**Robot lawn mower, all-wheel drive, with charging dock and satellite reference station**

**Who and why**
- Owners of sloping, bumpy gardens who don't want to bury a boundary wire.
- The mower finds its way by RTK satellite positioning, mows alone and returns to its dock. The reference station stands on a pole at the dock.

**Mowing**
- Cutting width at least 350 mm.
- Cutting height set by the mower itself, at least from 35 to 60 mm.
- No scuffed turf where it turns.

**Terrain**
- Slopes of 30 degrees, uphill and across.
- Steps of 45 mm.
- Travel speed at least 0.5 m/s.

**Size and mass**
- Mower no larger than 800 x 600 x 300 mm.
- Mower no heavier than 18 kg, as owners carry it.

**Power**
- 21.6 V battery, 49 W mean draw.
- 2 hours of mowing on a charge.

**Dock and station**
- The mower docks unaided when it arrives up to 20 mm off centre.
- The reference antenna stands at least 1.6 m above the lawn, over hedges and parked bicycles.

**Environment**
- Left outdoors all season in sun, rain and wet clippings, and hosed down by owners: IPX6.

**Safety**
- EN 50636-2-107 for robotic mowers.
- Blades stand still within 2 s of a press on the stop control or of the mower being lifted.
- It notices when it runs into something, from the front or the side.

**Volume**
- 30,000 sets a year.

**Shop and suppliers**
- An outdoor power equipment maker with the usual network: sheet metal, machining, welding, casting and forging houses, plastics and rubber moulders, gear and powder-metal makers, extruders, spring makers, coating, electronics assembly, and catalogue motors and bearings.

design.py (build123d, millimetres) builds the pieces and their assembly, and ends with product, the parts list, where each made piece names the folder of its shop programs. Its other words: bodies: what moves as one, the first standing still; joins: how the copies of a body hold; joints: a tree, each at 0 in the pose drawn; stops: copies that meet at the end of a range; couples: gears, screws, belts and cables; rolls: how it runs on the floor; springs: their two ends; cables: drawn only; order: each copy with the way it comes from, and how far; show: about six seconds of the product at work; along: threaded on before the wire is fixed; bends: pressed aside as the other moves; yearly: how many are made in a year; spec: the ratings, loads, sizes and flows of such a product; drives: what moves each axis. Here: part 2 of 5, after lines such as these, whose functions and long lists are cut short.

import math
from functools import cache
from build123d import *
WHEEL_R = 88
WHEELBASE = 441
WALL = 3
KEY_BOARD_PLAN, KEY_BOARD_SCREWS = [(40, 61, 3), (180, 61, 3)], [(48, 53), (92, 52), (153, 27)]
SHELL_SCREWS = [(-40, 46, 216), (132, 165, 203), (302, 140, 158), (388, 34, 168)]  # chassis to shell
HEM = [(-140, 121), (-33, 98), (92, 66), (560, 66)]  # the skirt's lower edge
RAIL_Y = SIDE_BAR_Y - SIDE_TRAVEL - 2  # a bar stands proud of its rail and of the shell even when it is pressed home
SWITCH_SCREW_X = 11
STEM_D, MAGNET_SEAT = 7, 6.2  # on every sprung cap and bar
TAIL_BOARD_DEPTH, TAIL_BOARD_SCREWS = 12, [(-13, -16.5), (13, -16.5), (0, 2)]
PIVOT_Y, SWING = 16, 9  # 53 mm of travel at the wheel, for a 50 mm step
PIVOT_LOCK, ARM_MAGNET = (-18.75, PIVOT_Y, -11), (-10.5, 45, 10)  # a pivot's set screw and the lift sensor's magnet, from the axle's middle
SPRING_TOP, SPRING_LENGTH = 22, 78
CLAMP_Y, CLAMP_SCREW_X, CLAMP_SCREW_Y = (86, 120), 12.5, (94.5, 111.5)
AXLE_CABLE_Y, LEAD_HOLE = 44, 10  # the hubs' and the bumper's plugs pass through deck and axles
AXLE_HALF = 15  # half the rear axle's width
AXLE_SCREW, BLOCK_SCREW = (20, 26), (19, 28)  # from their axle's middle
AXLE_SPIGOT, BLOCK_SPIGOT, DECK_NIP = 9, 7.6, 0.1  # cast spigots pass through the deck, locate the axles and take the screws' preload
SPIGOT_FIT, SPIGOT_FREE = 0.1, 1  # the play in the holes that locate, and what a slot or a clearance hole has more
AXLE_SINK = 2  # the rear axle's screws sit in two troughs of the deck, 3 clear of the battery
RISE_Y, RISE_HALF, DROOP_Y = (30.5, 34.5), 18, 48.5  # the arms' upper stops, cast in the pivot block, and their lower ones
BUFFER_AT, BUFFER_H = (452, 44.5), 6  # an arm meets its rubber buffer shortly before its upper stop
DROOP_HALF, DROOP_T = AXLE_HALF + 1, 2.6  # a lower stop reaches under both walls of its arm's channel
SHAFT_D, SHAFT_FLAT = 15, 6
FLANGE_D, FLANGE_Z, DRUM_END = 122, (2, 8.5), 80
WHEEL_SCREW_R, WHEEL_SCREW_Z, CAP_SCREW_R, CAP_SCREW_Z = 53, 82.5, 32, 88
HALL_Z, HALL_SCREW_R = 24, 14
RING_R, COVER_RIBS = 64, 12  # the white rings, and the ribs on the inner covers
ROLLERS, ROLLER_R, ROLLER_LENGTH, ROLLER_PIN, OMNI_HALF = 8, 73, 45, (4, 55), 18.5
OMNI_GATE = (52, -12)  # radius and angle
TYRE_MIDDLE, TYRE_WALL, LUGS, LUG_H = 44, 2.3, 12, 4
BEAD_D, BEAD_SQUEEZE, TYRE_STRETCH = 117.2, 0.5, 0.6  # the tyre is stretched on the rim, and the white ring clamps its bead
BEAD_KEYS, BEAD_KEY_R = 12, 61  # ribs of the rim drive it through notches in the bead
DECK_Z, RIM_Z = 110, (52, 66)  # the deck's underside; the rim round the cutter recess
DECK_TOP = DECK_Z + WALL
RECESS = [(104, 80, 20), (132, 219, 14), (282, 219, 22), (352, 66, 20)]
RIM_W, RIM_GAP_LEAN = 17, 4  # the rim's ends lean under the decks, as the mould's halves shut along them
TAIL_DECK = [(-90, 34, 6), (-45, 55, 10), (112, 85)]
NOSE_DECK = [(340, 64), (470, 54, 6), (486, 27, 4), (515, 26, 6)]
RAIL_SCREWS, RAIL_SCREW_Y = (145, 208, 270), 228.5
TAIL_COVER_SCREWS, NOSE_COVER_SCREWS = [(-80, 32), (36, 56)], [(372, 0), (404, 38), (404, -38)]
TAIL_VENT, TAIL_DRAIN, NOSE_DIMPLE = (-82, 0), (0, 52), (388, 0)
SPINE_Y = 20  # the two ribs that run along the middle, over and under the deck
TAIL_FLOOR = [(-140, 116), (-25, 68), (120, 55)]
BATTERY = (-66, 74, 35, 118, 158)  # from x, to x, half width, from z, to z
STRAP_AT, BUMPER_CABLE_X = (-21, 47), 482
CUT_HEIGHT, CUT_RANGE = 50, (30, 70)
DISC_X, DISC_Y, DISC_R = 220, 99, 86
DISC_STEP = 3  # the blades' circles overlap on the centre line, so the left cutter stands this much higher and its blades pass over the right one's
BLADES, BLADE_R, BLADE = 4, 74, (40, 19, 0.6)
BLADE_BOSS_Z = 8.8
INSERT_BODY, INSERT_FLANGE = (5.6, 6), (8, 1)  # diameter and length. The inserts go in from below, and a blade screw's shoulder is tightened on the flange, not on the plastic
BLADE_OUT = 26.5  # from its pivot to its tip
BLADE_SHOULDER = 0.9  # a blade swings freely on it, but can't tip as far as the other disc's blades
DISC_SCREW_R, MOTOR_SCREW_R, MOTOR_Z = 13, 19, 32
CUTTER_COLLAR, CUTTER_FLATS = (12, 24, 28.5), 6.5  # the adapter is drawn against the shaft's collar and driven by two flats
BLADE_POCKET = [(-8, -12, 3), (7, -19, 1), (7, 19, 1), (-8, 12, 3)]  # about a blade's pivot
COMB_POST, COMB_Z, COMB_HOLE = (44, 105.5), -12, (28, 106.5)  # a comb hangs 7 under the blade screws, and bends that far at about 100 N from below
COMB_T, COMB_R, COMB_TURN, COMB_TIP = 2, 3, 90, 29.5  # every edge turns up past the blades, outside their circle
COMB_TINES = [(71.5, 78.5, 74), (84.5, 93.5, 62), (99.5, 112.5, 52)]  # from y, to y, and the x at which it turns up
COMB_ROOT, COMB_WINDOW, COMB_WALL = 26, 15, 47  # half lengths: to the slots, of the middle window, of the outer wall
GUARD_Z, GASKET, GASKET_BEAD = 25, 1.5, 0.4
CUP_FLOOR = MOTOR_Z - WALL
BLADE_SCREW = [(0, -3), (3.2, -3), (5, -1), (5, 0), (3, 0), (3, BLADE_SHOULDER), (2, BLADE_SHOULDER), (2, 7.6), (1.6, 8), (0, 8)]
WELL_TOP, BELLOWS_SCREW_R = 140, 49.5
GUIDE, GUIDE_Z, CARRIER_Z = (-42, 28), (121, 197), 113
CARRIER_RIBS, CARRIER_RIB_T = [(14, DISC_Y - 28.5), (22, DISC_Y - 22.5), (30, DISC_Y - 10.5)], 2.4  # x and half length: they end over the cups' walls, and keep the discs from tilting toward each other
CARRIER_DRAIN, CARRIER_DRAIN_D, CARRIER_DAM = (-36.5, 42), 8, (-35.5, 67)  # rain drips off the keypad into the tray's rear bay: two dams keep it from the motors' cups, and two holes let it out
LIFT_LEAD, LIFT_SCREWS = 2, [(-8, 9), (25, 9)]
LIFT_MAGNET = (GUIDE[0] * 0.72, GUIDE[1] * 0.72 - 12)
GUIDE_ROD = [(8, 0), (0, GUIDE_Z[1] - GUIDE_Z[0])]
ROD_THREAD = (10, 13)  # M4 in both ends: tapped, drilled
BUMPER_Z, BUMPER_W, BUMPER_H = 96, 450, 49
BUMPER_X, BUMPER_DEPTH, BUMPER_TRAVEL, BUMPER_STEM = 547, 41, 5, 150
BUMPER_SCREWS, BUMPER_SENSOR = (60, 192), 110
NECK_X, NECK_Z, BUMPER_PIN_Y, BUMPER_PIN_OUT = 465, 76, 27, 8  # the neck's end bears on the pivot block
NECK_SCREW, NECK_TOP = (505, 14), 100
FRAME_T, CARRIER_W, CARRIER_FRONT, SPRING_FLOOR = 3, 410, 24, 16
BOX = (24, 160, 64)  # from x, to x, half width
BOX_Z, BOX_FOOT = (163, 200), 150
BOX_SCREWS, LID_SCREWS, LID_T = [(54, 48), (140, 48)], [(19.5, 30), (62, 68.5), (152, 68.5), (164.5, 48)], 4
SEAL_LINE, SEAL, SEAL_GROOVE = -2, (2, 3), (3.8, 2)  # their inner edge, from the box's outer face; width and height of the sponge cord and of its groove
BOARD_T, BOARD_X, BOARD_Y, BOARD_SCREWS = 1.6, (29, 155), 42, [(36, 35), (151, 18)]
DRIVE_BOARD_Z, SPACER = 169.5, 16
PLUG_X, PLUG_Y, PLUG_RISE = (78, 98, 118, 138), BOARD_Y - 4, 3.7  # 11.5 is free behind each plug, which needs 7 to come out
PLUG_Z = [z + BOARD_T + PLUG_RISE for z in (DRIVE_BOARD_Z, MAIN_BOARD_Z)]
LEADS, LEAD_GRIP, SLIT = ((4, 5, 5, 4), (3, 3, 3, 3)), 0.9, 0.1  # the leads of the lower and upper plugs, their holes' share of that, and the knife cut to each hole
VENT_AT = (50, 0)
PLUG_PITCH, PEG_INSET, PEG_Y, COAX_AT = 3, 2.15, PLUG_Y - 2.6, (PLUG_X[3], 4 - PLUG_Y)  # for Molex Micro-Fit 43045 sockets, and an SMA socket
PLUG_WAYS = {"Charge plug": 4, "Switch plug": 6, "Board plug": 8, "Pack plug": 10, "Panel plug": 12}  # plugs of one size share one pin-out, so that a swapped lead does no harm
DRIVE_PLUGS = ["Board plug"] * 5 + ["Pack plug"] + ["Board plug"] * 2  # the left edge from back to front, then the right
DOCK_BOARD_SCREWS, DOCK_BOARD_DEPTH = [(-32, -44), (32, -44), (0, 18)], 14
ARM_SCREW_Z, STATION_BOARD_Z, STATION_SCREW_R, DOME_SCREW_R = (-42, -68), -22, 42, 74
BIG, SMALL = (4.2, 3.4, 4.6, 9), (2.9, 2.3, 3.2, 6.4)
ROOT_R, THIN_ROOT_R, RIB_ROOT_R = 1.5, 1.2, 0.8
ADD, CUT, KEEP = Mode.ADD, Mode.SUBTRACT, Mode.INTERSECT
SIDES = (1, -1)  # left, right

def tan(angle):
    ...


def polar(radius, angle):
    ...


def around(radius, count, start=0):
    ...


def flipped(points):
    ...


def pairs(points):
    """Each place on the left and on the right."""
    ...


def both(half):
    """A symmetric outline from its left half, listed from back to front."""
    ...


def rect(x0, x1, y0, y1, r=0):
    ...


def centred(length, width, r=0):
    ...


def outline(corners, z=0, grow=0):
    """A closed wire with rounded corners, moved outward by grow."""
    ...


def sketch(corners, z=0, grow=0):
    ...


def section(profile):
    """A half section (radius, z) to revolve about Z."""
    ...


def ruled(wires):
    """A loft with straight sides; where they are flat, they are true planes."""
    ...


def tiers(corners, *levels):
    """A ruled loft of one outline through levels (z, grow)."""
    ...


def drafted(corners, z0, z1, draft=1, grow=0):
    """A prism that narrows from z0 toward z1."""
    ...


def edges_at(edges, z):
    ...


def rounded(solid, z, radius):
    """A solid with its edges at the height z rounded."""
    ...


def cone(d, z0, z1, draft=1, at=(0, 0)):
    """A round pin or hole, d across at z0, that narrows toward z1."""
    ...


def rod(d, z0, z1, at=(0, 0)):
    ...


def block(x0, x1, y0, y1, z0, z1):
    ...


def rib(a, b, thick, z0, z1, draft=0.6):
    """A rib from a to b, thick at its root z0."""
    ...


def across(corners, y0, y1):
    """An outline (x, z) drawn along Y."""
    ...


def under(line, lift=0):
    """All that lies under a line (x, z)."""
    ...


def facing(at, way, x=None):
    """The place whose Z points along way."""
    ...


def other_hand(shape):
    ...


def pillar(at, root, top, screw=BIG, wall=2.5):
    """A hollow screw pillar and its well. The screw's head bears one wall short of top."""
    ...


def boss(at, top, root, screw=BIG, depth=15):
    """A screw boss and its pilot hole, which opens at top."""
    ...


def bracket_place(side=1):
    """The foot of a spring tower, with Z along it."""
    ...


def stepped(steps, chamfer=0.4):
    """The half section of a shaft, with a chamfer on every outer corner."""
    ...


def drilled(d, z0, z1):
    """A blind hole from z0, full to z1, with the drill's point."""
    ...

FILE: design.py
def make_omni_half():
    """Half a roller row's carrier; the row's plane is z = 0. Its two sets of holes suit both rows."""
    pitch, gap, parting = 360 / ROLLERS, ROLLER_LENGTH / 2 + 0.5, -2.5
    turned = lambda x, y: tuple(Vector(x, y).rotate(Axis.Z, -pitch / 2))[:2]
    head = flipped([turned(62.4, gap), turned(80, gap)])
    spoke = both([(55, 1.8), (head[0][0] + 2.8, 1.8), (*head[1], 1.5)])
    holes = around(WHEEL_SCREW_R, 6) + around(WHEEL_SCREW_R, 6, -pitch / 2)
    with BuildPart() as p:
        revolve(section([(48.4, 0), (56.9, 0), (57, parting), (56.8, -OMNI_HALF), (54.8, -OMNI_HALF), (54.6, parting, THIN_ROOT_R), (48.3, parting)]), Axis.Z)
        add([cone(7.5, parting, -OMNI_HALF, 0.5, at) for at in holes])
        with PolarLocations(0, ROLLERS, pitch / 2):
            add(tiers(spoke, (0, -0.05), (parting, 0), (-6.5, -0.3)))
            add(ruled([outline(rect(55, 72, -1.5, 1.5), -6), outline(rect(55, 59, -1.2, 1.2), -15)]))
            add(drafted([(69.5, 0), (79.5, 3.2, 0.8), (79.5, -3.2, 0.8)], -9, -4.2, 3), mode=CUT)
        with PolarLocations(ROLLER_R, ROLLERS):
            add(Rot(90, 0, 0) * rod(ROLLER_PIN[0] + 0.2, -ROLLER_PIN[1] / 2 - 0.3, ROLLER_PIN[1] / 2 + 0.3), mode=CUT)
        add([cone(4.3, 1, -OMNI_HALF - 1, -0.5, at) for at in holes], mode=CUT)
        add([cone(4.4, 0.5, -0.4, 10, polar(OMNI_GATE[0], -OMNI_GATE[1] - turn)) for turn in (0, pitch)], mode=CUT)  # room for the other half's gate mark
    return p.part


def make_roller():
    """A ribbed barrel that fills the wheel's circle."""
    end, grooves = ROLLER_LENGTH / 2, [6.4 * (k - 2.5) for k in range(6)]
    radius = lambda z: math.sqrt(WHEEL_R**2 - z**2) - ROLLER_R
    with BuildPart() as p:
        with BuildSketch(Plane.XZ):
            with BuildLine():
                ThreePointArc((radius(end), -end), (radius(0), 0), (radius(end), end))
                Polyline((radius(end), end), (ROLLER_PIN[0] / 2, end), (ROLLER_PIN[0] / 2, -end), (radius(end), -end))
            make_face()
            add([sketch([(radius(z) - 1.6, z - 0.5), (radius(z) + 1, z - 1.1), (radius(z) + 1, z + 1.1), (radius(z) - 1.6, z + 0.5)]) for z in grooves], mode=CUT)
        revolve(axis=Axis.Z)
    return p.part


def make_front_ring():
    with BuildPart() as p:
        revolve(section([(37, DRUM_END), (44.8, DRUM_END), (45.7, 86.6, THIN_ROOT_R), (61.5, 89.4, THIN_ROOT_R), (61.8, 85.5), (RING_R, 85.5), (RING_R - 0.1, 92.2, 2), (43.6, 88.6, 1),
                         (43.2, DRUM_END + 2, THIN_ROOT_R), (37.1, DRUM_END + 2)]), Axis.Z)
    return p.part


def make_front_cap():
    with BuildPart() as p:
        revolve(section([(0, 89.6), (39.2, 88, THIN_ROOT_R), (39.5, DRUM_END + 2), (42, DRUM_END + 2), (41.7, 90.3, 1.5), (0, 92)]), Axis.Z)
        add([cone(9.2, CAP_SCREW_Z - 2, 89.5, -2, at) for at in around(CAP_SCREW_R, 6)])
        add([cone(6.2, CAP_SCREW_Z, 93, -2, at) + rod(SMALL[2], 84, 89, at) for at in around(CAP_SCREW_R, 6)], mode=CUT)
    return p.part


def make_rear_ring():
    seat = WHEEL_SCREW_Z - 2.5
    with BuildPart() as p:
        revolve(section([(44.5, seat + 2.1), (48.1, seat + 2.1), (48.2, seat), (50.2, seat), (50.3, 83), (59, 84.6), (59.2, seat), (61.4, seat), (61.7, 85.2), (RING_R, 85.6), (RING_R - 0.04, 88.2, 1.2), (44.6, 84.4, 0.8)]), Axis.Z)
        add([cone(10.4, seat, 85, -1, at) for at in around(WHEEL_SCREW_R + 1, 6)])
        add([cone(8, WHEEL_SCREW_Z, 90, -1, at) + rod(4.4, seat - 1, 84, at) for at in around(WHEEL_SCREW_R, 6)], mode=CUT)
    return p.part


def make_rear_cap():
    with BuildPart() as p:
        revolve(section([(0, 91.5), (35.5, 91, THIN_ROOT_R), (38.5, 86), (41.6, 85.4, THIN_ROOT_R), (42, DRUM_END), (47.5, DRUM_END), (47.4, DRUM_END + 2.1), (44.2, DRUM_END + 2.1, RIB_ROOT_R),
                         (43.9, 87.4, 1), (40, 88.2, THIN_ROOT_R), (37, 93.4, 1.5), (0, 94)]), Axis.Z)
    return p.part


def make_rear_rim():
    """Two sleeves on a dished flange: one round the drum, one under the tread."""
    start, end, seat = FLANGE_Z[1], WHEEL_SCREW_Z - 2.5, WHEEL_R - LUG_H - TYRE_WALL + TYRE_STRETCH
    key = ruled([outline(rect(57.6, 62.2, -1.5, 1.5), start + 2), outline(rect(57.6, BEAD_KEY_R, -0.8, 0.8), end)])
    rest = ruled([outline(rect(57.6, 62.2, -1.3, 1.3), start + 2), outline(rect(57.6, 61.5, -0.7, 0.7), end - TYRE_WALL + BEAD_SQUEEZE)])
    with BuildPart() as p:
        revolve(section([(46, start), (62, start, THIN_ROOT_R), (64, 2, THIN_ROOT_R + 2.5), (seat + 1.4, 2), (seat + 1.3, 4.5), (seat + 0.4, 4.5), (seat - 0.15, 56), (seat - 1.8, 56), (seat - 2.4, 4.5, THIN_ROOT_R),
                         (66, 4.5, THIN_ROOT_R), (64, start + 2.5, THIN_ROOT_R), (59, start + 2.5, THIN_ROOT_R), (58.2, end), (56.2, end), (55.4, start + 2.5, THIN_ROOT_R), (46, start + 2.5)]), Axis.Z)
        with PolarLocations(0, 6):
            add([ruled([outline(rect(49, 57.2, s * 2.2, s * 5.2), start + 2), outline(rect(49.8, 57.2, s * 2.9, s * 4.5), end)]) for s in SIDES])
        fillet(p.edges(Select.NEW).filter_by(lambda edge: edge.center().Z < end - TYRE_WALL), RIB_ROOT_R)
        with PolarLocations(0, BEAD_KEYS):
            add([key, Rot(0, 0, 180 / BEAD_KEYS) * rest])
        fillet(p.edges(Select.NEW).filter_by(lambda edge: edge.center().Z < end - TYRE_WALL), RIB_ROOT_R)
        add([cone(96.8, start, start + 4, -2), *(rod(4.3, start - 1, start + 4, at) for at in around(WHEEL_SCREW_R, 6))], mode=CUT)
    return p.part


def tyre_section(grow=0, start=4.5):
    """The carcass, from its open inner side over the crown to its outer bead."""
    r, mid = WHEEL_R - LUG_H, TYRE_MIDDLE
    return [(50, start), (r + grow + 0.35 + (4.5 - start) / 96, start), (r + grow - 0.25, 2 * mid - 26, 60), (78 + grow, 2 * mid - 2 + grow, 7 + grow), (66 - grow / 2, 2 * mid - 3.5 + grow, 3), (62 - grow / 2, 80 + grow), (50, 80 + grow)]


def bead_hole():
    """The hole in the tyre's bead, with its notches."""
    return rod(BEAD_D, 0, 80).fuse(*(Rot(0, 0, 360 * k / BEAD_KEYS) * block(55, BEAD_KEY_R + 0.2, -0.9, 0.9, 70, 80) for k in range(BEAD_KEYS)))


@cache
def make_left_tyre():
    """A hollow carcass with two rows of slanted lugs."""
    envelope = Solid.revolve(section([(50, 4.5), (85, 4.5), (WHEEL_R, 22, 60), (WHEEL_R, 62, 60), (81, 88, 7), (50, 88)]), 360, Axis.Z)
    with BuildPart() as p:
        revolve(section(tyre_section()), Axis.Z)
        with PolarLocations(0, LUGS, 180 / LUGS):
            add([Rot(0, 0, s * 7.5) * Pos(0, 0, TYRE_MIDDLE + s * 18) * Rot(42, 0, 0) * Rot(0, 90, 0) * drafted(centred(58, 13), 72, 90, 9) for s in SIDES])
        add(envelope, mode=KEEP)
        revolve(section(tyre_section(-TYRE_WALL, 0)), Axis.Z, mode=CUT)
        add(bead_hole(), mode=CUT)
    return p.part


def make_right_tyre():
    with BuildPart() as p:
        add(make_left_tyre())
        mirror(about=Plane.YZ, mode=Mode.REPLACE)
    return p.part


# ================================================================ Axles (each about its own middle)


def clamp_screws(side=1):
    return [(s * CLAMP_SCREW_X, side * y) for s in SIDES for y in CLAMP_SCREW_Y]


def along_y(d, y0, y1):
    return Rot(-90, 0, 0) * rod(d, y0, y1)


def axle_end():
    """The upper half of a shaft clamp."""
    y0, y1 = CLAMP_Y[0] - 6, CLAMP_Y[1]
    with BuildPart() as p:
        add(drafted(rect(-17.5, 17.5, y0, y1, 3), 0, 5, 2))
        add(along_y(23.4, y0, y1) & drafted(rect(-16, 16, y0 + 0.5, y1 - 0.5), 3, 13, 2))
        add([cone(8.6, 4, 12, 2, at) for at in clamp_screws()])
    return p.part


def clamp_cores(side=1):
    return [cone(3.2, -0.5, 12.5, 1, at) for at in clamp_screws(side)]


def axle_hollows(start):
    """The cable channel under a beam, the way up from it, the shaft's seat, and the slot between seat and channel."""
    channel = drafted(rect(-11.5, 11.5, start, CLAMP_Y[0] - 4, 3), -13, 8, 2)
    seat = along_y(SHAFT_D, CLAMP_Y[0], CLAMP_Y[1] + 1) + along_y(9, CLAMP_Y[0] - 7, CLAMP_Y[0] + 1)
    return [channel, seat, drafted(rect(-5, 5, CLAMP_Y[0] - 7, CLAMP_Y[0] + 1), -13, 0, 2), drafted(centred(LEAD_HOLE + 0.6, 16, 4.5), 13, 7, 3).moved(Pos(0, AXLE_CABLE_Y + 2))]


def spring_seat():
    """The spring's lower seat, from the front axle's middle."""
    return Pos(-WHEELBASE, 0, -WHEEL_R) * bracket_place() * Pos(0, 0, SPRING_TOP - SPRING_LENGTH)


@cache
def arm_casting():
    seat = spring_seat()
    x, y = seat.position.X, seat.position.Y
    beam = tiers(rect(-15, 15, PIVOT_Y - 12, CLAMP_Y[0] - 0.5, 2), (-12, -0.4), (0, 0), (12, -0.4))
    with BuildPart() as p:
        add(beam & (Pos(0, PIVOT_Y) * Rot(0, 90, 0) * rod(23.8, -16, 16) + block(-16, 16, PIVOT_Y + 1, 99, -11.8, 11.8)))
        add(axle_end())
        add(cone(28, 0, 24, 2, (x, y - 2.5)) - seat * block(-30, 12, -30, 30, 0, 30) - block(x + 10, 20, 0, 200, 12, 30))
        add(seat * cone(26, 0, 20, -3), mode=CUT)
        add(seat * cone(19, 0, 4, 40))
        add(rod(MAGNET_SEAT, ARM_MAGNET[2], 13, ARM_MAGNET[:2]), mode=CUT)
        add([*axle_hollows(PIVOT_Y + 10), *clamp_cores(), cone(18, -1, 30, 2, (x - 2, y - 4)) - seat * block(-40, 40, -40, 40, -4, 60)], mode=CUT)
    return p.part


def arm_port(side):
    """What a side core forms: the pivot's seat, before it is reamed."""
    return facing((0, side * PIVOT_Y, 0), (1, 0, 0)), cone(11.5, 15.5, -15.5, 1.5)


def make_arm(side=1):
    with BuildPart() as p:
        add(arm_casting())
        add(Pos(0, PIVOT_Y) * Rot(0, 90, 0) * rod(12, -16, 16), mode=CUT)
        add([rod(4, -1, 25, at) for at in clamp_screws()], mode=CUT)
        if side < 0:
            mirror(about=Plane.XZ, mode=Mode.REPLACE)
    return p.part


def make_left_arm():
    return make_arm(1)


def make_right_arm():
    return make_arm(-1)


SPIGOT_TOP = DECK_TOP - DECK_NIP - WHEEL_R


def axle_screws():
    return pairs([(s * AXLE_SCREW[0], AXLE_SCREW[1]) for s in SIDES])


@cache
def rear_axle_casting():
    top, spigot = DECK_Z - AXLE_SINK - WHEEL_R, SPIGOT_TOP - AXLE_SINK
    with BuildPart() as p:
        add(tiers(rect(-AXLE_HALF, AXLE_HALF, 0.5 - CLAMP_Y[0], CLAMP_Y[0] - 0.5, 2), (-12, -0.4), (0, 0), (11.8, -0.4)))
        add([axle_end(), other_hand(axle_end())])
        hollows = axle_hollows(4 - CLAMP_Y[0])
        add(hollows + [other_hand(h) for h in hollows[1:]] + clamp_cores(1) + clamp_cores(-1), mode=CUT)
        add([Pos(*at) * (drafted(centred(13, 12, 2), top, 0, -1) + cone(AXLE_SPIGOT, top, spigot)) for at in axle_screws()])
        add([rib((-AXLE_SCREW[0], s * AXLE_SCREW[1]), (AXLE_SCREW[0], s * AXLE_SCREW[1]), 5, 10, top, 2) for s in SIDES])
        add([cone(4, spigot + 0.5, 8, 1, at) for at in axle_screws()], mode=CUT)
    return p.part


def make_rear_axle():
    with BuildPart() as p:
        add(rear_axle_casting())
        add([rod(4, -1, 13, at) for s in SIDES for at in clamp_screws(s)], mode=CUT)
        add([Pos(*at, SPIGOT_TOP - AXLE_SINK) * (rod(5, 1, -17) + drilled(4.2, 0, -19)) for at in axle_screws()], mode=CUT)
    return p.part


def make_clamp_cap():
    """It bears on the shaft's flat and stands 0.5 off the axle, so that its screws squeeze."""
    (y0, y1), joint = CLAMP_Y, -0.5
    with BuildPart() as p:
        add(drafted(rect(-17.5, 17.5, y0, y1, 3), joint, -7.5, 2))
        add(along_y(25, y0, y1) & drafted(rect(-16, 16, y0 + 1, y1 - 1), -3, -14, 2))
        add(across([(-7.8, 0), (7.8, 0), (7.3, -3.4), (4.8, -SHAFT_FLAT), (-4.8, -SHAFT_FLAT), (-7.3, -3.4)], y0 - 1, y1 + 1), mode=CUT)
        add([cone(4.5, 0, -7, -2, at) + cone(7.8, -6.5, -14, -3, at) for at in clamp_screws()], mode=CUT)
    return p.part


def block_screws():
    return pairs([(s * BLOCK_SCREW[0], BLOCK_SCREW[1]) for s in SIDES])


def cover_studs():
    """The nose cover's three front screws, in the pivot block."""
    return [*pairs([BLOCK_SCREW]), (BLOCK_SCREW[0], 0)]


def neck_floor(x):
    """The height of the upper face of the bumper neck's floor."""
    return NECK_Z + 3.6 - (BUMPER_X - x) * tan(0.5)


def neck_lugs():
    """The feet of the pivot block's two lugs, against which the bumper's neck is screwed."""
    return pairs([(NECK_SCREW[0] - WHEELBASE, NECK_SCREW[1], neck_floor(NECK_SCREW[0]) - WHEEL_R)])

def rise_stop(side):
    """A ledge from cheek to cheek, whose underside slopes as the arm's top does at the end of its swing"""
    raised = Pos(0, side * PIVOT_Y) * Rot(side * SWING, 0, 0) * Pos(0, 0, 11.8)
    with BuildPart() as p:
        add(drafted(rect(-RISE_HALF, RISE_HALF, side * RISE_Y[0], side * RISE_Y[1]), DECK_Z - WHEEL_R - 4, 0, 3))
        split(bisect_by=Plane(raised), keep=Keep.TOP)
    return p.part


@cache
def pivot_block_casting():
    """Two pads take the bumper's thrust, and two ribbed lugs its screws, so that a bump passes by the plastic deck."""
    top, foot, pad = DECK_Z - WHEEL_R, RIM_Z[1] - WHEEL_R, NECK_X - WHEELBASE
    with BuildPart() as p:
        add(drafted(centred(53, 72, 4), top, top - 5, 2))
        add([drafted(rect(s * 15.3, s * 22.2, -35, 35, 2), top - 4, z, 1) for s, z in ((1, foot), (-1, PIVOT_LOCK[2]))])
        add([rise_stop(s) for s in SIDES])
        add([cone(8, top - 4, foot, 0.6, (x + 0.3, y)) for x, y in cover_studs()])
        add([drafted(rect(17, pad + (top - 4 + WHEEL_R - NECK_TOP) * tan(0.5), s * 22, s * 34, 1), top - 4, foot, 0.5) for s in SIDES])
        add([cone(11, top, z, 1, (x, y)) + rib((20, y * 0.6), (x, y), 4, top, z + 1, 1) for x, y, z in neck_lugs()])
        add([cone(BLOCK_SPIGOT, top, SPIGOT_TOP, 1, at) for at in block_screws()])
        add([cone(3.2, foot - 0.5, foot + 10, 1, at) for at in cover_studs()] + [cone(3.2, SPIGOT_TOP + 0.5, top - 8, 1, at) for at in block_screws()], mode=CUT)
        add([cone(4, z - 0.5, z + 15, 1, (x, y)) for x, y, z in neck_lugs()] + [cone(5, top + 0.5, z + 22, 2, (x, y)) for x, y, z in neck_lugs()], mode=CUT)
    return p.part


def make_pivot_block():
    foot = RIM_Z[1] - WHEEL_R
    with BuildPart() as p:
        add(pivot_block_casting())
        add([Pos(0, s * PIVOT_Y) * Rot(0, 90, 0) * rod(10, -30, 26) for s in SIDES], mode=CUT)
        add([Pos(0, s * BUMPER_PIN_Y) * Rot(0, 90, 0) * rod(6.1, 14, 30) for s in SIDES], mode=CUT)
        add([rod(3, z - 1, -3, (x, y)) for x, y, z in pairs([PIVOT_LOCK])], mode=CUT)
        add([Pos(*at, SPIGOT_TOP) * (rod(4, 1, -11) + drilled(3.3, 0, -13)) for at in block_screws()], mode=CUT)
        add([Pos(*at) * (rod(4, foot - 1, foot + 9) + drilled(3.3, foot, foot + 11)) for at in cover_studs()], mode=CUT)
        add([Pos(*at) * (rod(5, -1, 15) + drilled(4.2, 0, 18)) for at in neck_lugs()], mode=CUT)
    return p.part


def make_axle_boot():
    """Ribbed, and tight on the arm; Z runs outward along the arm."""
    beam, levels = centred(30, 23.6, 1.5), [(0, 9), (3.5, 8.6), (5, 6.4), (8, 6.1), (9.5, 4), (12, 3.7), (13.5, 1.8), (15, 1.6)]
    with BuildPart() as p:
        add(tiers(beam, *levels))
        add(tiers(beam, (-1, 7.5), *((z - 1, grow - 1.5) for z, grow in levels[1:-2]), (12.3, 0.1), (16, -1)), mode=CUT)
    return p.part


# ================================================================ Chassis and its covers


def guide_places():
    return [(DISC_X + s * GUIDE[0], s * GUIDE[1]) for s in SIDES]


def disc_rise(side):
    """How far a cutter, with its cup and its well, stands over the set height."""
    return side * DISC_STEP / 2


def at_disc(side):
    """A cutter's frame at a set height of zero: Y points outward."""
    return Pos(DISC_X, side * DISC_Y, disc_rise(side)) * Rot(0, 0, 90 - side * 90)


def cover_screws():
    return pairs(TAIL_COVER_SCREWS) + NOSE_COVER_SCREWS


def lead_holes():
    return [*pairs([(0, AXLE_CABLE_Y), (WHEELBASE, AXLE_CABLE_Y)]), (BUMPER_CABLE_X, 0)]


def arm_switch_screws():
    return pairs([(WHEELBASE + ARM_MAGNET[0] - SWITCH_SCREW_X, ARM_MAGNET[1])])


def spigot_holes(spots, spigot, z):
    """Four holes in a deck whose underside lies at z. The front left one locates, the front right one is a slot that points at it, and the rear two are clear."""
    close, (locating, slotted, *clear) = spigot + SPIGOT_FIT, spots
    with BuildPart() as p:
        with BuildSketch(Plane.XY.offset(z - 0.5)):
            with Locations(locating):
                Circle(close / 2)
            with Locations(slotted):
                SlotOverall(close + SPIGOT_FREE, close, rotation=90)
            with Locations(clear):
                Circle((close + SPIGOT_FREE) / 2)
        extrude(amount=WALL + 0.51, taper=-1)
    return p.part


def rim_gaps():
    """The room under the tail's and the nose's deck."""
    return [drafted(both(deck), DECK_Z, RIM_Z[0] - 1, -RIM_GAP_LEAN) for deck in (TAIL_DECK, NOSE_DECK)]


def make_chassis():
    recess, (foot, lip) = both(RECESS), RIM_Z
    pillars = [pillar((x, y), DECK_Z + 1, z) for x, y, z in pairs(SHELL_SCREWS + [(*at, BOX_FOOT) for at in BOX_SCREWS])]
    posts = [boss(at, BOX_Z[0], DECK_Z + 1) for at in pairs([STRAP_AT])]
    studs = [(cone(9, DECK_TOP + 12, DECK_Z + 1, -0.6, at), boss(at, DECK_Z, 200, depth=16)[1]) for at in cover_screws()]
    studs += [(cone(8, lip, foot + 1, -0.6, at), boss(at, foot, 200)[1]) for at in pairs([(x, RAIL_SCREW_Y) for x in RAIL_SCREWS])]
    ring_screws = [(at_disc(s) * Pos(*at, WELL_TOP)).position for s in SIDES for at in around(BELLOWS_SCREW_R, 3, 90)]
    studs += [(cone(6.4, z + 8, z - 1, -0.6, (x, y)), boss((x, y), z - WALL, 200, SMALL, 9)[1]) for x, y, z in ring_screws]
    x0, x1, half, *_ = BATTERY
    with BuildPart() as p:
        add(tiers(recess, (foot, RIM_W), (lip, RIM_W - 0.4)))
        add(tiers(recess, (foot + WALL, RIM_W - 3), (lip + 1, RIM_W - 2.7)), mode=CUT)
        add(tiers(recess, (foot + 1, WALL + 1.1), (DECK_TOP, WALL + 0.5)))
        add([gap - tiers(recess, (foot - 2, WALL - 0.4), (DECK_TOP, WALL + 0.2)) for gap in rim_gaps()], mode=CUT)  # the covers fill these gaps
        add([drafted(both(deck), DECK_Z, DECK_TOP, 2) for deck in (TAIL_DECK, NOSE_DECK)])
        add([cone(118, DECK_Z + 1, WELL_TOP + disc_rise(s), 1, (DISC_X, s * DISC_Y)) for s in SIDES])
        # the battery's cradle, and the ribs that carry nose and tail
        add([rib((STRAP_AT[0] - 6, s * (half + 1.4)), (160, s * (half + 1.4)), 2.4, DECK_Z + 1, DECK_TOP + 22) for s in SIDES])
        add([rib((x, -half - 1.4), (x, half + 1.4), 2.4, DECK_Z + 1, DECK_TOP + 20) for x in (x0 - 1.4, x1 + 1.4)])
        add([rib((280, s * SPINE_Y), (474, s * SPINE_Y), 2.4, DECK_Z + 1, DECK_TOP + 18) for s in SIDES])
        add([rib((x, -SPINE_Y), (x, SPINE_Y), 2.4, DECK_Z + 1, DECK_TOP + 16) for x in (330, 400, 441)])
        add([cone(14, GUIDE_Z[0] + 12, DECK_Z + 1, -1, at) for at in guide_places()])
        add([post for post, _ in pillars + posts])
        add(tiers(recess, (foot - 1, 0.6), (DECK_Z, 0)), mode=CUT)
        add([rib((RECESS[0][0] - 1.5, s * SPINE_Y), (RECESS[-1][0] + 1.5, s * SPINE_Y), 2.4, DECK_Z + 1, DECK_Z - 8) for s in SIDES])
        add([cone(112, DECK_Z - 1, WELL_TOP + disc_rise(s) - WALL, 1, (DISC_X, s * DISC_Y)) + cone(72, DECK_Z, WELL_TOP + DISC_STEP, 1, (DISC_X, s * DISC_Y)) for s in SIDES], mode=CUT)
        add([post for post, _ in studs])
        add([hole for _, hole in pillars + posts + studs], mode=CUT)
        add([cone(5.4, DECK_Z - 1, BOX_Z[0] - 17, 1, at) for at in pairs([STRAP_AT])], mode=CUT)
        add([rod(8.05, GUIDE_Z[0], 140, at) + rod(4.5, 100, 130, at) + cone(8.6, DECK_Z - 1, GUIDE_Z[0] - 3, 1, at) for at in guide_places()], mode=CUT)
        troughs = [(Pos(0, s * AXLE_SCREW[1]), centred(2 * AXLE_SCREW[0] + 16, 16, 5)) for s in SIDES]
        add([place * drafted(plan, DECK_Z + 1, DECK_Z - AXLE_SINK, 3, 2.6) for place, plan in troughs])
        add([place * drafted(plan, DECK_TOP - AXLE_SINK, DECK_TOP + 0.5, -3) for place, plan in troughs], mode=CUT)
        add([spigot_holes(axle_screws(), AXLE_SPIGOT, DECK_Z - AXLE_SINK), Pos(WHEELBASE, 0) * spigot_holes(block_screws(), BLOCK_SPIGOT, DECK_Z)], mode=CUT)
        holes = [(3.4, (DISC_X + x, y)) for x, y in pairs(LIFT_SCREWS)]
        holes += [(LEAD_HOLE, at) for at in lead_holes()] + [(4, at) for at in pairs([BUFFER_AT])] + [(3.4, at) for at in arm_switch_screws()]
        add([cone(d, DECK_Z - 0.5, DECK_TOP + 0.01, -1, at) for d, at in holes], mode=CUT)
    return p.part


def make_tail_cover():
    """The ribbed pan under the battery and the rear axle."""
    plan = both([(-105, 40, 8), (-30, 61, 30), (101, 82, 4)])
    walls = lambda sink: tiers(plan, (50, -2.4 - sink), (120, -sink))
    pillars = [pillar(at, 50, DECK_Z) for at in pairs(TAIL_COVER_SCREWS)]
    with BuildPart() as p:
        add(walls(0))
        add(walls(2.5) - under(TAIL_FLOOR, 4.2), mode=CUT)
        add(under(HEM, -0.3), mode=KEEP)
        add([post for post, _ in pillars])
        add(under(TAIL_FLOOR), mode=CUT)
        grooves = [[(-72, s * 0.4 - 4, 2), (72, s - 9, 3), (72, s + 9, 3), (-72, s * 0.4 + 4, 2)] for s in (-27, 0, 27)]
        grooves += [[(50, s * 46, 2), (72, s * 48, 2), (72, s * 68, 2), (50, s * 66, 2)] for s in SIDES]
        add([drafted(g, 50, 100, 0.6) & under(TAIL_FLOOR, 1.5) for g in grooves], mode=CUT)
        add([Pos(*TAIL_VENT) * cone(2.2, 84, 104, 0.6, at) for at in [(0, 0), *around(4.6, 6, 30)]], mode=CUT)
        add([Pos(*at) * drafted(centred(26, 3.4, 1.5), 60, 76, 0.6) for at in pairs([TAIL_DRAIN])], mode=CUT)
        add([well for _, well in pillars], mode=CUT)
        add(across([(-30, 110), (-17, 74.5, 3), (17, 74.5, 3), (30, 110)], -100, 100), mode=CUT)  # for the axle
    return p.part


def droop_stop(side):
    """A rib whose top slopes as the arm's underside does at the end of its swing"""
    hanging = Pos(WHEELBASE, side * PIVOT_Y, WHEEL_R) * Rot(-side * SWING, 0, 0) * Pos(0, 0, -11.8)
    with BuildPart() as p:
        add(drafted(rect(WHEELBASE - DROOP_HALF, WHEELBASE + DROOP_HALF, side * (DROOP_Y - DROOP_T), side * DROOP_Y), WHEEL_R - 16, RIM_Z[0] + 2.4, -0.6))
        split(bisect_by=Plane(hanging), keep=Keep.BOTTOM)
    return p.part


def make_nose_cover():
    plan, (foot, lip) = both([(356, 61, 4), (468, 53, 20), (495, 36, 10)]), RIM_Z
    pillars = [pillar(at, foot + 1, DECK_Z) for at in NOSE_COVER_SCREWS] + [pillar((WHEELBASE + x, y), foot + 1, lip) for x, y in cover_studs()]
    with BuildPart() as p:
        add(tiers(plan, (foot, -3), (foot + 4, -0.4), (lip - 0.3, 0)))
        add(tiers(plan, (foot + 2.6, -3.8), (foot + 5, -2.9), (lip, -2.6)), mode=CUT)
        add([post for post, _ in pillars])
        add([droop_stop(s) for s in SIDES])
        add([well for _, well in pillars] + [cone(9, foot - 1, foot + 0.8, 20, NOSE_DIMPLE)], mode=CUT)
    return p.part


def make_side_rail(side=1):
    foot = RIM_Z[0] - WALL
    plan, inner = [(98, RAIL_Y - 9, 2), (130, 223, 5), (288, 223, 10), (344, 229, 2), (351, 237, 2), (300, RAIL_Y, 30), (98, RAIL_Y, 2)], RAIL_Y - 3.3
    top = [(80, 85), (116, 84), (127, 65), (294, 65), (303, 76), (338, 76), (356, 54)]
    with BuildPart() as p:
        add(drafted(plan, foot, 86, 0.6))
        add(rounded(drafted([(80, 200), (370, 200), (356, 231), (299.3, inner, 27), (80, inner)], foot + WALL, 87, -0.6), foot + WALL, ROOT_R), mode=CUT)
        add([ruled([outline(rect(x - 1.1, x + 1.1, 238, RAIL_Y - 2), foot + 2), outline(rect(x - 0.8, x + 0.8, RAIL_Y - 9, RAIL_Y - 2), 63)]) for x in range(135, 290, 29)])
        add(under(top), mode=KEEP)
        add([rod(BIG[2], foot - 1, foot + 4, (x, RAIL_SCREW_Y)) for x in RAIL_SCREWS], mode=CUT)
        if side < 0:
            mirror(about=Plane.XZ, mode=Mode.REPLACE)
    return p.part


def make_left_rail():
    return make_side_rail(1)


def make_right_rail():
    return make_side_rail(-1)


# ================================================================ Front bumper (Z forward from the frame's back, Y up)

BUMPER_PLAN = centred(BUMPER_W, BUMPER_H, 5)


def bumper_screws():
    return [(s * x, 0) for x in BUMPER_SCREWS for s in SIDES]


def neck_ports():
    """What a side core forms: the two screw holes in the neck's floor."""
    return [(facing((s * NECK_SCREW[1], NECK_Z - BUMPER_Z, NECK_SCREW[0] - BUMPER_X), (0, -1, 0)), rod(5.3, -5, 1)) for s in SIDES]


@cache
def bumper_frame_body():
    end, floor, top, pin = NECK_X - BUMPER_X, NECK_Z - BUMPER_Z, NECK_TOP - BUMPER_Z, WHEEL_R - BUMPER_Z
    channel = [(-32, top), (-32, floor, 3), (32, floor, 3), (32, top), (28.4, top), (28.4, floor + 3.6), (-28.4, floor + 3.6), (-28.4, top)]
    with BuildPart() as p:
        add(tiers(BUMPER_PLAN, (-7, -0.2), (FRAME_T + 1, 0.2)))
        add([drafted(BUMPER_PLAN, -8, 0, 1, -2.2), drafted(BUMPER_PLAN, FRAME_T + 2, FRAME_T, 2, -2.6)], mode=CUT)
        add([rib((s * x, -23), (s * x, 23), 2, 0.5, -6) for x in (45, 85, 125, 165) for s in SIDES])
        add(drafted(channel, 0.5, end, 0.5))
        add([cone(10, end, 0.5, -0.5, (s * BUMPER_PIN_Y, pin)) for s in SIDES])
        add([rod(5.92, end - 1, end + 30 - BUMPER_PIN_OUT, (s * BUMPER_PIN_Y, pin)) + cone(6.2, end + 24, FRAME_T + 1, -0.5, (s * BUMPER_PIN_Y, pin)) for s in SIDES], mode=CUT)
        add([rod(SMALL[2], -1, 5, at) for at in bumper_screws()] + [rod(8, -1, 5, (0, pin))], mode=CUT)
    return p.part


def make_bumper_frame():
    with BuildPart() as p:
        add(bumper_frame_body())
        add([place * port for place, port in neck_ports()], mode=CUT)
    return p.part


def make_bumper_carrier():
    plan, stems = centred(CARRIER_W, 42, 4), [(s * BUMPER_STEM, 0) for s in SIDES]
    posts = [boss(at, FRAME_T, CARRIER_FRONT - 1, SMALL, 18) for at in bumper_screws()]
    with BuildPart() as p:
        add(drafted(plan, FRAME_T, CARRIER_FRONT))
        add(rounded(drafted(plan, FRAME_T - 1, CARRIER_FRONT - 2.5, 1, -2.4), CARRIER_FRONT - 2.5, THIN_ROOT_R), mode=CUT)
        add([post for post, _ in posts] + [cone(17, SPRING_FLOOR - WALL, CARRIER_FRONT - 1, -1, at) for at in stems])
        fillet(p.edges(Select.NEW), RIB_ROOT_R)
        add([hole for _, hole in posts] + [cone(12.4, SPRING_FLOOR, 30, -1, at) + rod(STEM_D + 0.6, 5, 20, at) for at in stems], mode=CUT)
    return p.part


def make_bumper_bar():
    back, face = FRAME_T + 1 + BUMPER_TRAVEL, BUMPER_DEPTH
    form = lambda z, width, high, r: outline(centred(BUMPER_W - width, BUMPER_H - high, r), z)
    guides = [rib((x, -30), (x, 30), 2.4, face, back + 3) for x in (CARRIER_W / 2 + 1.3, -CARRIER_W / 2 - 1.3)]  # they pass a sideways scrape to the carrier's ends
    with BuildPart() as room:
        add(ruled([form(back - 1, 5, 5, 2.5), form(face - 14, 5.7, 5.7, 2.5), form(face - 2.5, 26, 17.4, 2)]))
        fillet(edges_at(room.edges(), face - 2.5) + edges_at(room.edges(), face - 14), THIN_ROOT_R)
        add(guides, mode=CUT)
        fillet(room.edges(Select.NEW).filter_by(lambda edge: edge.center().Z > back + 3.1), RIB_ROOT_R)
    with BuildPart() as p:
        add(ruled([form(back, 0, 0, 5), form(face - 13, 0.7, 0.7, 5), form(face, 24, 14, 4)]))
        add(room.part, mode=CUT)
        add([across([(-143, back - 2), (-124, 26, 4), (124, 26, 4), (143, back - 2)], s * 18, s * 30) for s in SIDES], mode=CUT)  # the notches that show the carrier
        for s in SIDES:
            add([cone(STEM_D - 0.3, SPRING_FLOOR - WALL, face - 2, -0.5, (s * BUMPER_STEM, 0)), cone(9, CARRIER_FRONT + BUMPER_TRAVEL + 1, face - 2, -0.6, (s * BUMPER_SENSOR, 0))])
            fillet(p.edges(Select.NEW), RIB_ROOT_R)
            add(boss((s * BUMPER_STEM, 0), SPRING_FLOOR - WALL, face, SMALL, 22)[1], mode=CUT)
            add(rod(MAGNET_SEAT, CARRIER_FRONT, CARRIER_FRONT + BUMPER_TRAVEL + 4, (s * BUMPER_SENSOR, 0)) + cone(5, 32, face - 2.5, 1, (s * BUMPER_SENSOR, 0)), mode=CUT)
    return p.part


# ================================================================ Cutters (Z up from the blades) and their lift


def make_blade():
    """About its pivot hole. Both long edges are ground; the second hole lets it be turned round."""
    length, width, thick = BLADE
    edge = [(-width / 2, 0), (width / 2, 0), (width / 2 - thick / tan(20), thick), (thick / tan(20) - width / 2, thick)]
    with BuildPart() as p:
        extrude(Plane.YZ.offset(BLADE_OUT - length) * sketch(edge), length, dir=(1, 0, 0))
        with Locations((0, 0, thick), (2 * BLADE_OUT - length, 0, thick)):
            Hole(6.3 / 2)
    return p.part


def make_blade_screw():
    """An M4 shoulder screw: it is tight on its insert's flange and leaves the blade free."""
    with BuildPart() as p:
        revolve(section(BLADE_SCREW), Axis.Z)
        with BuildSketch(Plane.XY.offset(-3)):
            RegularPolygon(2.5 / 2, 6, major_radius=False)
        extrude(amount=2, mode=CUT)
    return p.part


def make_blade_insert():
    """Z runs up from the flange's face. The flange is bored clear of the run-out of the screw's thread; the knurl isn't drawn"""
    (d, length), (flange, thick) = INSERT_BODY, INSERT_FLANGE
    return turned([(2.1, 0), (flange / 2, 0), (flange / 2, thick), (d / 2, thick), (d / 2, thick + length), (2, thick + length), (2, thick), (2.1, thick)])


def make_disc():
    with BuildPart() as p:
        revolve(section([(7.5, 9), (20, 9, 1), (21.5, 13, 1), (46, 13, 12), (64, 2.5, 12), (DISC_R - 2, 2.5), (DISC_R - 1.9, 1.6), (DISC_R, 1.6), (DISC_R - 0.2, 5.2, 1),
                         (64.7, 5.2, 10), (46.7, 15.7, 14), (18.4, 15.7), (18.2, 12), (7.6, 12)]), Axis.Z)
        with PolarLocations(BLADE_R, BLADES):
            add(drafted(BLADE_POCKET, 2.4, 3.1, 30), mode=CUT)
        add([cone(13.4, 3.5, BLADE_SHOULDER, 20, at) + cone(10.4, 3, BLADE_BOSS_Z, 2, at) for at in around(BLADE_R, BLADES)])
        add([rod(INSERT_BODY[0], 0, BLADE_BOSS_Z + 1, at) + rod(INSERT_FLANGE[0], 0, BLADE_SHOULDER + INSERT_FLANGE[1], at) for at in around(BLADE_R, BLADES)], mode=CUT)
        add([rod(4.4, 8, 13, at) for at in around(DISC_SCREW_R, 3)], mode=CUT)
    return p.part


def adapter_blank():
    with BuildPart() as p:
        add([rod(36, 12, 19), rod(14, 19, CUTTER_COLLAR[1])])
        add(rod(8.05, 11, 25) & block(-CUTTER_FLATS / 2 - 0.02, CUTTER_FLATS / 2 + 0.02, -5, 5, 11, 25), mode=CUT)
    return p.part


def make_disc_adapter():
    with BuildPart() as p:
        add(adapter_blank())
        add([rod(4, 11, 20, at) for at in around(DISC_SCREW_R, 6)], mode=CUT)
    return p.part


def comb_posts():
    return [(s * COMB_POST[0], COMB_POST[1]) for s in SIDES]


def make_motor_guard():
    """It presses the bellows' flange on the motor's cup, and reaches out over the disc to carry the comb."""
    (x, y), top = COMB_POST, CUP_FLOOR - GASKET
    plan = [(-46, -46, 44), (46, -46, 44), (46, 50, 20), (x + 8, y + 7, 7), (-x - 8, y + 7, 7), (-46, 50, 20)]
    with BuildPart() as p:
        add(drafted(plan, GUARD_Z, GUARD_Z + 10))
        add(rounded(drafted(plan, top, GUARD_Z + 11, -1, -2.4), top, THIN_ROOT_R), mode=CUT)
        add([rib((-45, 52), (45, 52), 2, top - 1, GUARD_Z + 9), *(rib((s * 4, 52), (s * (x - 6), y + 5.5), 2, top - 1, GUARD_Z + 9) for s in SIDES)])
        fillet(edges_at(p.edges(Select.NEW), top), RIB_ROOT_R)
        add([cone(8, CUP_FLOOR, top - 1, -2, at) for at in around(MOTOR_SCREW_R, 3, 90)])
        add([cone(9, COMB_Z + COMB_T, GUARD_Z + 1, -0.8, at) for at in comb_posts()])
        add([boss(at, COMB_Z + COMB_T, 30)[1] + cone(5.4, top + 1, COMB_Z + COMB_T + 16, 1, at) for at in comb_posts()], mode=CUT)
        add([rod(CUTTER_COLLAR[0] + 1, 20, 32), *(rod(4.5, 20, 32, at) for at in around(MOTOR_SCREW_R, 3, 90))], mode=CUT)
        add(drafted([(0, 60, 3), (28, 100, 3), (-28, 100, 3)], top + 1, GUARD_Z - 1, 2), mode=CUT)  # grass escapes here
    return p.part


def comb_slots():
    """The gaps between the tines, as (from y, to y)."""
    return [(a[1], b[0]) for a, b in zip(COMB_TINES, COMB_TINES[1:])]


def comb_plate(ends, wall):
    """The comb's outline, with each tine ending at its x in ends and the outer wall at the y wall."""
    corners = []
    for (y0, y1, _), x in zip(COMB_TINES, ends):
        corners += [(COMB_ROOT, y0, 2.5), (x, y0), (x, y1), (COMB_ROOT, y1, 2.5)]
    edge = COMB_TINES[-1][1]
    right = corners[1:-1] + [(COMB_WALL + COMB_T, edge), (COMB_WALL + COMB_T, edge - COMB_T / 2), (COMB_WALL, edge - COMB_T / 2), (COMB_WALL, wall)]
    return right + [(-x, *rest) for x, *rest in right[::-1]]


def comb_holes():
    return [(BIG[2], at) for at in comb_posts()] + [(3, (s * COMB_HOLE[0], COMB_HOLE[1])) for s in SIDES]


def comb_window():
    return rect(-COMB_WINDOW, COMB_WINDOW, *comb_slots()[0], 2.5)


def strip(width, thick, radius, runs):
    """A bent strip from the origin along X, lying on z = 0: runs are lengths with, between them, bends in degrees (positive is up)."""
    at, way, sides = Vector(0, thick / 2), Vector(1, 0), ([], [])
    beside = lambda point, heading, k: point + Vector(-heading.Y, heading.X) * thick * (k - 0.5)
    for n, run in enumerate(runs):
        if n % 2:
            centre = at + Vector(-way.Y, way.X) * math.copysign(radius + thick / 2, run)
            steps = [(centre + (at - centre).rotate(Axis.Z, run * f), way.rotate(Axis.Z, run * f)) for f in (0, 0.5, 1)]
        else:
            steps = [(at, way), (at + way * run, way)]
        for k, side in enumerate(sides):
            side.append((Edge.make_three_point_arc if n % 2 else Edge.make_line)(*(beside(*step, k) for step in steps)))
        at, way = steps[-1]
    ends = [Edge.make_line(sides[0][0] @ 0, sides[1][0] @ 0), Edge.make_line(sides[0][-1] @ 1, sides[1][-1] @ 1)]
    return Solid.extrude(Pos(0, -width / 2) * (Plane.XZ * Face(Wire(sides[0] + sides[1] + ends))), (0, width, 0))


def make_comb():
    """The slotted steel guard round a disc's outer edge: its tines and its outer wall close the gap under the chassis at the lowest cut."""
    edge = COMB_TINES[-1][1]
    turned_up = lambda width, angle: strip(width, COMB_T, COMB_R, [1, angle, COMB_TIP])
    with BuildPart() as p:
        add(flat_part(comb_plate([x for *_, x in COMB_TINES], edge), COMB_T, comb_holes()))
        extrude(sketch(comb_window()), COMB_T, dir=(0, 0, 1), mode=CUT)
        add([Pos(s * (x - 1), (y0 + y1) / 2) * Rot(0, 0, 90 - s * 90) * turned_up(y1 - y0, COMB_TURN) for y0, y1, x in COMB_TINES for s in SIDES])
        add(Pos(0, edge - 1) * Rot(0, 0, 90) * turned_up(2 * COMB_WALL, 90))
    return p.part


def bellows_line():
    """The middle of the bellows' wall, (radius, z), from the motor's cup up to the well's roof."""
    low, high, folds = CUP_FLOOR, WELL_TOP - WALL - CUT_HEIGHT - GASKET, 6
    return [(42 if k % 2 else 35.5, low + 2 + (high - low - 4) * k / (2 * folds)) for k in range(2 * folds + 1)], low, high


def make_bellows():
    """Each flange has a sealing bead, which is squeezed flat."""
    line, low, high = bellows_line()
    bead = lambda r, z: [(r + 0.8, z), (r + 0.3, z + GASKET_BEAD), (r - 0.3, z + GASKET_BEAD), (r - 0.8, z)]
    outer = [(36.5, low - GASKET), *((r + 1, z) for r, z in line), (36.5, high), (54, high), (54, high + GASKET), *bead(45, high + GASKET)]
    inner = [(34.5, high + GASKET), *((r - 1, z) for r, z in line[::-1]), (34.5, low), *bead(27.5, low), (25, low), (25, low - GASKET)]
    with BuildPart() as p:
        revolve(section(outer + inner), Axis.Z)
        add([rod(5.8, high - 1, high + 3, at) for at in around(BELLOWS_SCREW_R, 3, 90)], mode=CUT)
    return p.part


def make_bellows_ring():
    """A channel, stiff between its three screws, which draw its bosses solid against the chassis."""
    with BuildPart() as p:
        revolve(section([(44, 0), (54.5, 0), (54.35, -8), (52.7, -8), (52.6, -3, THIN_ROOT_R), (46.2, -3, THIN_ROOT_R), (46.1, -8), (44.15, -8)]), Axis.Z)
        add([cone(5.8, -3, -5, -2, at) for at in around(BELLOWS_SCREW_R, 3, 90)], mode=CUT)  # flat seats for the screws' heads
        add([cone(5.6, -1, GASKET, 1, at) for at in around(BELLOWS_SCREW_R, 3, 90)])
        add([rod(SMALL[2], -4, 2, at) for at in around(BELLOWS_SCREW_R, 3, 90)], mode=CUT)
    return p.part


def make_lift_carrier():
    """A tray with a cup for each cutter motor, two guide sleeves and the lead screw's nut."""
    z, guides = CARRIER_Z, [(s * GUIDE[0], s * GUIDE[1]) for s in SIDES]
    plan = both([(-54, 42, 8), (-37, 62, 8), (-37, DISC_Y + 37, 36), (37, DISC_Y + 37, 36), (37, 62, 8), (54, 42, 8)])
    sleeve = (GUIDE_Z[0] + 12 - CUT_RANGE[0], GUIDE_Z[1] - CUT_RANGE[1])
    with BuildPart() as p:
        add(drafted(plan, z, z + 12))
        add(rounded(drafted(plan, z + WALL, z + 13, -1, -2.6), z + WALL, ROOT_R), mode=CUT)
        add([rib((s * x, -y), (s * x, y), CARRIER_RIB_T, z + 2, z + 12) for x, y in CARRIER_RIBS for s in SIDES])
        fillet(edges_at(p.edges(Select.NEW), z + WALL), RIB_ROOT_R)
        add([rib((x, y), (-CARRIER_RIBS[-1][0], y), CARRIER_RIB_T, z + 2, z + 12) for x, y in pairs([CARRIER_DAM])])
        add([cone(66, z + 1, CUP_FLOOR + disc_rise(s), 1, (0, s * DISC_Y)) for s in SIDES])
        fillet(edges_at(p.edges(Select.NEW), z), ROOT_R)
        add([cone(14.5, z + 1, sleeve[0], 1, at) + cone(14.5, z + 1, sleeve[1], 1, at) for at in guides])
        fillet(p.edges(Select.NEW), RIB_ROOT_R)
        add([rounded(cone(60.4, z + 13, MOTOR_Z + disc_rise(s), 1, (0, s * DISC_Y)), MOTOR_Z + disc_rise(s), ROOT_R) + rod(16.2, 20, 40, (0, s * DISC_Y)) for s in SIDES], mode=CUT)
        add([rod(4.5, 20, 40, (s * x, s * (DISC_Y + y))) for s in SIDES for x, y in around(MOTOR_SCREW_R, 3, 90)], mode=CUT)
        add([rod(8.2, 90, 140, guides[0]), rod(10.4, 90, 140), *(rod(3.4, 90, 140, at) for at in around(8, 2))], mode=CUT)
        with BuildSketch(Plane.XY.offset(90)):  # oblong, so that the rods' spacing can't bind it
            with Locations(guides[1]):
                SlotOverall(9.2, 8.2, rotation=BRIDGE_TURN)
        extrude(amount=50, mode=CUT)
        add([cone(CARRIER_DRAIN_D, z + WALL + 0.5, z - 1, 1, at) for at in pairs([CARRIER_DRAIN])], mode=CUT)
        add(cone(9, z + 2, z + 12, 1, LIFT_MAGNET))
        add(rod(MAGNET_SEAT, z + 9, z + 13, LIFT_MAGNET) + cone(5, z + 10, z + WALL, 1, LIFT_MAGNET), mode=CUT)
    return p.part


def make_guide_rod():
    length = GUIDE_ROD[1][1]
    with BuildPart() as p:
        revolve(section(stepped(GUIDE_ROD)), Axis.Z)
        add([rod(4, z, z + s * ROD_THREAD[0]) + drilled(3.3, z, z + s * ROD_THREAD[1]) for z, s in ((0, 1), (length, -1))], mode=CUT)
    return p.part


BRIDGE_HALF, BRIDGE_TURN = math.hypot(*GUIDE), math.degrees(math.atan2(-GUIDE[1], -GUIDE[0]))
BRIDGE = (centred(2 * BRIDGE_HALF + 18, 30, 9), 2, [(4.5, (-BRIDGE_HALF, 0)), (5.2, (0, 0)), (4.5, (BRIDGE_HALF, 0))])  # outline, thickness, holes
STRAP = (centred(2 * STRAP_AT[1] + 16, 16, 4), 2, [(BIG[2], (s * STRAP_AT[1], 0)) for s in SIDES])


def flat_part(corners, thick, holes):
    with BuildPart() as p:
        extrude(sketch(corners), thick, dir=(0, 0, 1))
        for d, at in holes:
            with Locations((*at, thick)):
                Hole(d / 2)
    return p.part


def make_lift_bridge():
    return flat_part(*BRIDGE)


def make_battery_strap():
    return flat_part(*STRAP)

# ================================================================ Electronics box, pads and bare boards

PAD = (centred(64, 20, 3), 7, [])
BOX_PLAN = rect(BOX[0], BOX[1], -BOX[2], BOX[2], 12)
LID_PLAN = both([(BOX[0] - 9, 58, 10), (BOX[0] + 6, BOX[2] + 9, 8), (BOX[1] - 4, BOX[2] + 9, 6), (BOX[1] + 9, 56, 6), (BOX[1] + 9, 44, 3), (BOX[1] + 4, 39, 3)])
GROMMET = centred(PLUG_X[-1] - PLUG_X[0] + 12, PLUG_Z[1] - PLUG_Z[0] + 8, 3)


def make_battery_pad():
    return flat_part(*PAD)


def on_box(side):
    """The middle of a cable window in the box's wall: Z outward, Y up."""
    z = sum(PLUG_Z) / 2
    return facing((sum(PLUG_X) / 4, side * (BOX[2] - (BOX_Z[1] - z) * tan(1)), z), (0, side, -tan(1)), (-side, 0, 0))


def tray_ports():
    return [(on_box(s), drafted(GROMMET, -3.2, 0.3, -2)) for s in SIDES]


@cache
def tray_body():
    foot, rim = BOX_Z
    posts = [boss(at, DRIVE_BOARD_Z, foot + 1, (3, 2.4, 3.2, 7), 5) for at in pairs(BOARD_SCREWS)]
    feet = [boss(at, BOX_FOOT, foot + 1, BIG, foot - BOX_FOOT) for at in pairs(BOX_SCREWS)]  # their holes are blind, so that the floor stays closed
    with BuildPart() as p:
        add(drafted(BOX_PLAN, rim, foot))
        add(drafted(LID_PLAN, rim, rim - 2.5, 2))
        fillet(edges_at(p.edges(Select.NEW), rim - 2.5), ROOT_R)
        add(drafted(rect(PLUG_X[0] - 9, PLUG_X[-1] + 9, -BOX[2] - 3, BOX[2] + 3), rim - 2.5, rim - 5, -3) - drafted(BOX_PLAN, rim, foot), mode=CUT)  # room for the grommets' collars
        add([cone(6.6, rim - 1, rim - 9, 1, at) for at in pairs(LID_SCREWS)])
        add(rounded(drafted(BOX_PLAN, rim + 1, foot + 2.5, 1, -2.5), foot + 2.5, THIN_ROOT_R), mode=CUT)
        add([post for post, _ in posts + feet])
        add([rod(4, DRIVE_BOARD_Z + 1, DRIVE_BOARD_Z - 5, at) for at in pairs(BOARD_SCREWS)], mode=CUT)
        add([boss(at, rim, foot, SMALL, 10)[1] for at in pairs(LID_SCREWS)] + [hole for _, hole in feet], mode=CUT)
    return p.part


def make_board_tray():
    with BuildPart() as p:
        add(tray_body())
        add([place * port for place, port in tray_ports()], mode=CUT)
    return p.part


def make_inner_cover():
    rim, (width, depth) = BOX_Z[1], SEAL_GROOVE
    with BuildPart() as p:
        add(drafted(LID_PLAN, rim, rim + LID_T, 2))
        add(drafted(BOX_PLAN, rim + 3, rim + 10, 10, -1.5))
        add(drafted(BOX_PLAN, rim - 1, rim + 7.5, 10, -3.6), mode=CUT)
        add(drafted(BOX_PLAN, rim, rim + depth, 1, SEAL_LINE + width) - drafted(BOX_PLAN, rim, rim + depth, -1, SEAL_LINE), mode=CUT)
        add([rod(SMALL[2], rim - 1, rim + 5, at) for at in pairs(LID_SCREWS)] + [rod(8, rim, rim + 12, VENT_AT)], mode=CUT)
    return p.part


def make_cord_seal():
    """Closed-cell sponge, squeezed by a third with 0.2 N a millimetre; it hugs its groove's inner wall, and fills four fifths of it."""
    width, high = SEAL
    with BuildPart() as p:
        extrude(sketch(BOX_PLAN, 0, SEAL_LINE + width) - sketch(BOX_PLAN, 0, SEAL_LINE), high, dir=(0, 0, 1))
    return p.part


def grommet_leads():
    return [(d, (x - sum(PLUG_X) / 4, z - sum(PLUG_Z) / 2)) for row, z in zip(LEADS, PLUG_Z) for d, x in zip(row, PLUG_X)]


def grommet_holes():
    return [rod(d * LEAD_GRIP, -4.2, 3, at) for d, at in grommet_leads()]


def grommet_body():
    with BuildPart() as p:
        add(drafted(GROMMET, 0, -3, 2, 0.45))
        add(drafted(GROMMET, 0, 2, 5, 1))
        add(tiers(GROMMET, (-2.5, 0.9), (-4.2, -0.3)))
        add(grommet_holes(), mode=CUT)
    return p.part


def make_grommet():
    """The plugs go through the open window. Then each lead is laid in through its slit, and the window squeezes the slits shut."""
    with BuildPart() as p:
        add(grommet_body())
        add([block(x - SLIT / 2, x + SLIT / 2, y, 2 * y, -5, 3) for _, (x, y) in grommet_leads()], mode=CUT)
    return p.part


# Each board: outline, thickness, holes.
BOX_BOARD = (rect(*BOARD_X, -BOARD_Y, BOARD_Y, 3), BOARD_T, [(3.2, at) for at in pairs(BOARD_SCREWS)])
KEY_BOARD = (both(KEY_BOARD_PLAN), BOARD_T, [(3.2, at) for at in pairs(KEY_BOARD_SCREWS)])
HALL_BOARD = (centred(76, 76, 37.9), BOARD_T, [(20, (0, 0)), *((3.2, at) for at in around(HALL_SCREW_R, 2))])
LAMP_BOARD = (rect(-5, 30, -7, 7, 2), BOARD_T, [(3.2, (0, 0))])
TAIL_BOARD = (centred(40, 72, 2), BOARD_T, [(3.2, at) for at in TAIL_BOARD_SCREWS])
DOCK_BOARD = (rect(-38, 38, -52, 48, 2), BOARD_T, [(3.2, at) for at in DOCK_BOARD_SCREWS])
STATION_BOARD = (centred(100, 100, 49.9), BOARD_T, [(3.2, at) for at in around(STATION_SCREW_R, 3)])


def pin_span(plug):
    return PLUG_PITCH * (PLUG_WAYS[plug] / 2 - 1)


def box_board(plugs, others=()):
    """A socket of up to six ways has one peg, a wider one two."""
    corners, thickness, holes = BOX_BOARD
    offsets = lambda plug: [s * (pin_span(plug) / 2 - PEG_INSET) for s in SIDES] if PLUG_WAYS[plug] > 6 else [0]
    pegs = [(3, (x + offset, y)) for plug, (x, y) in zip(plugs, [(x, s * PEG_Y) for s in SIDES for x in PLUG_X]) for offset in offsets(plug)]
    return flat_part(corners, thickness, [*holes, *pegs, *others])


def make_drive_board():
    return box_board(DRIVE_PLUGS)
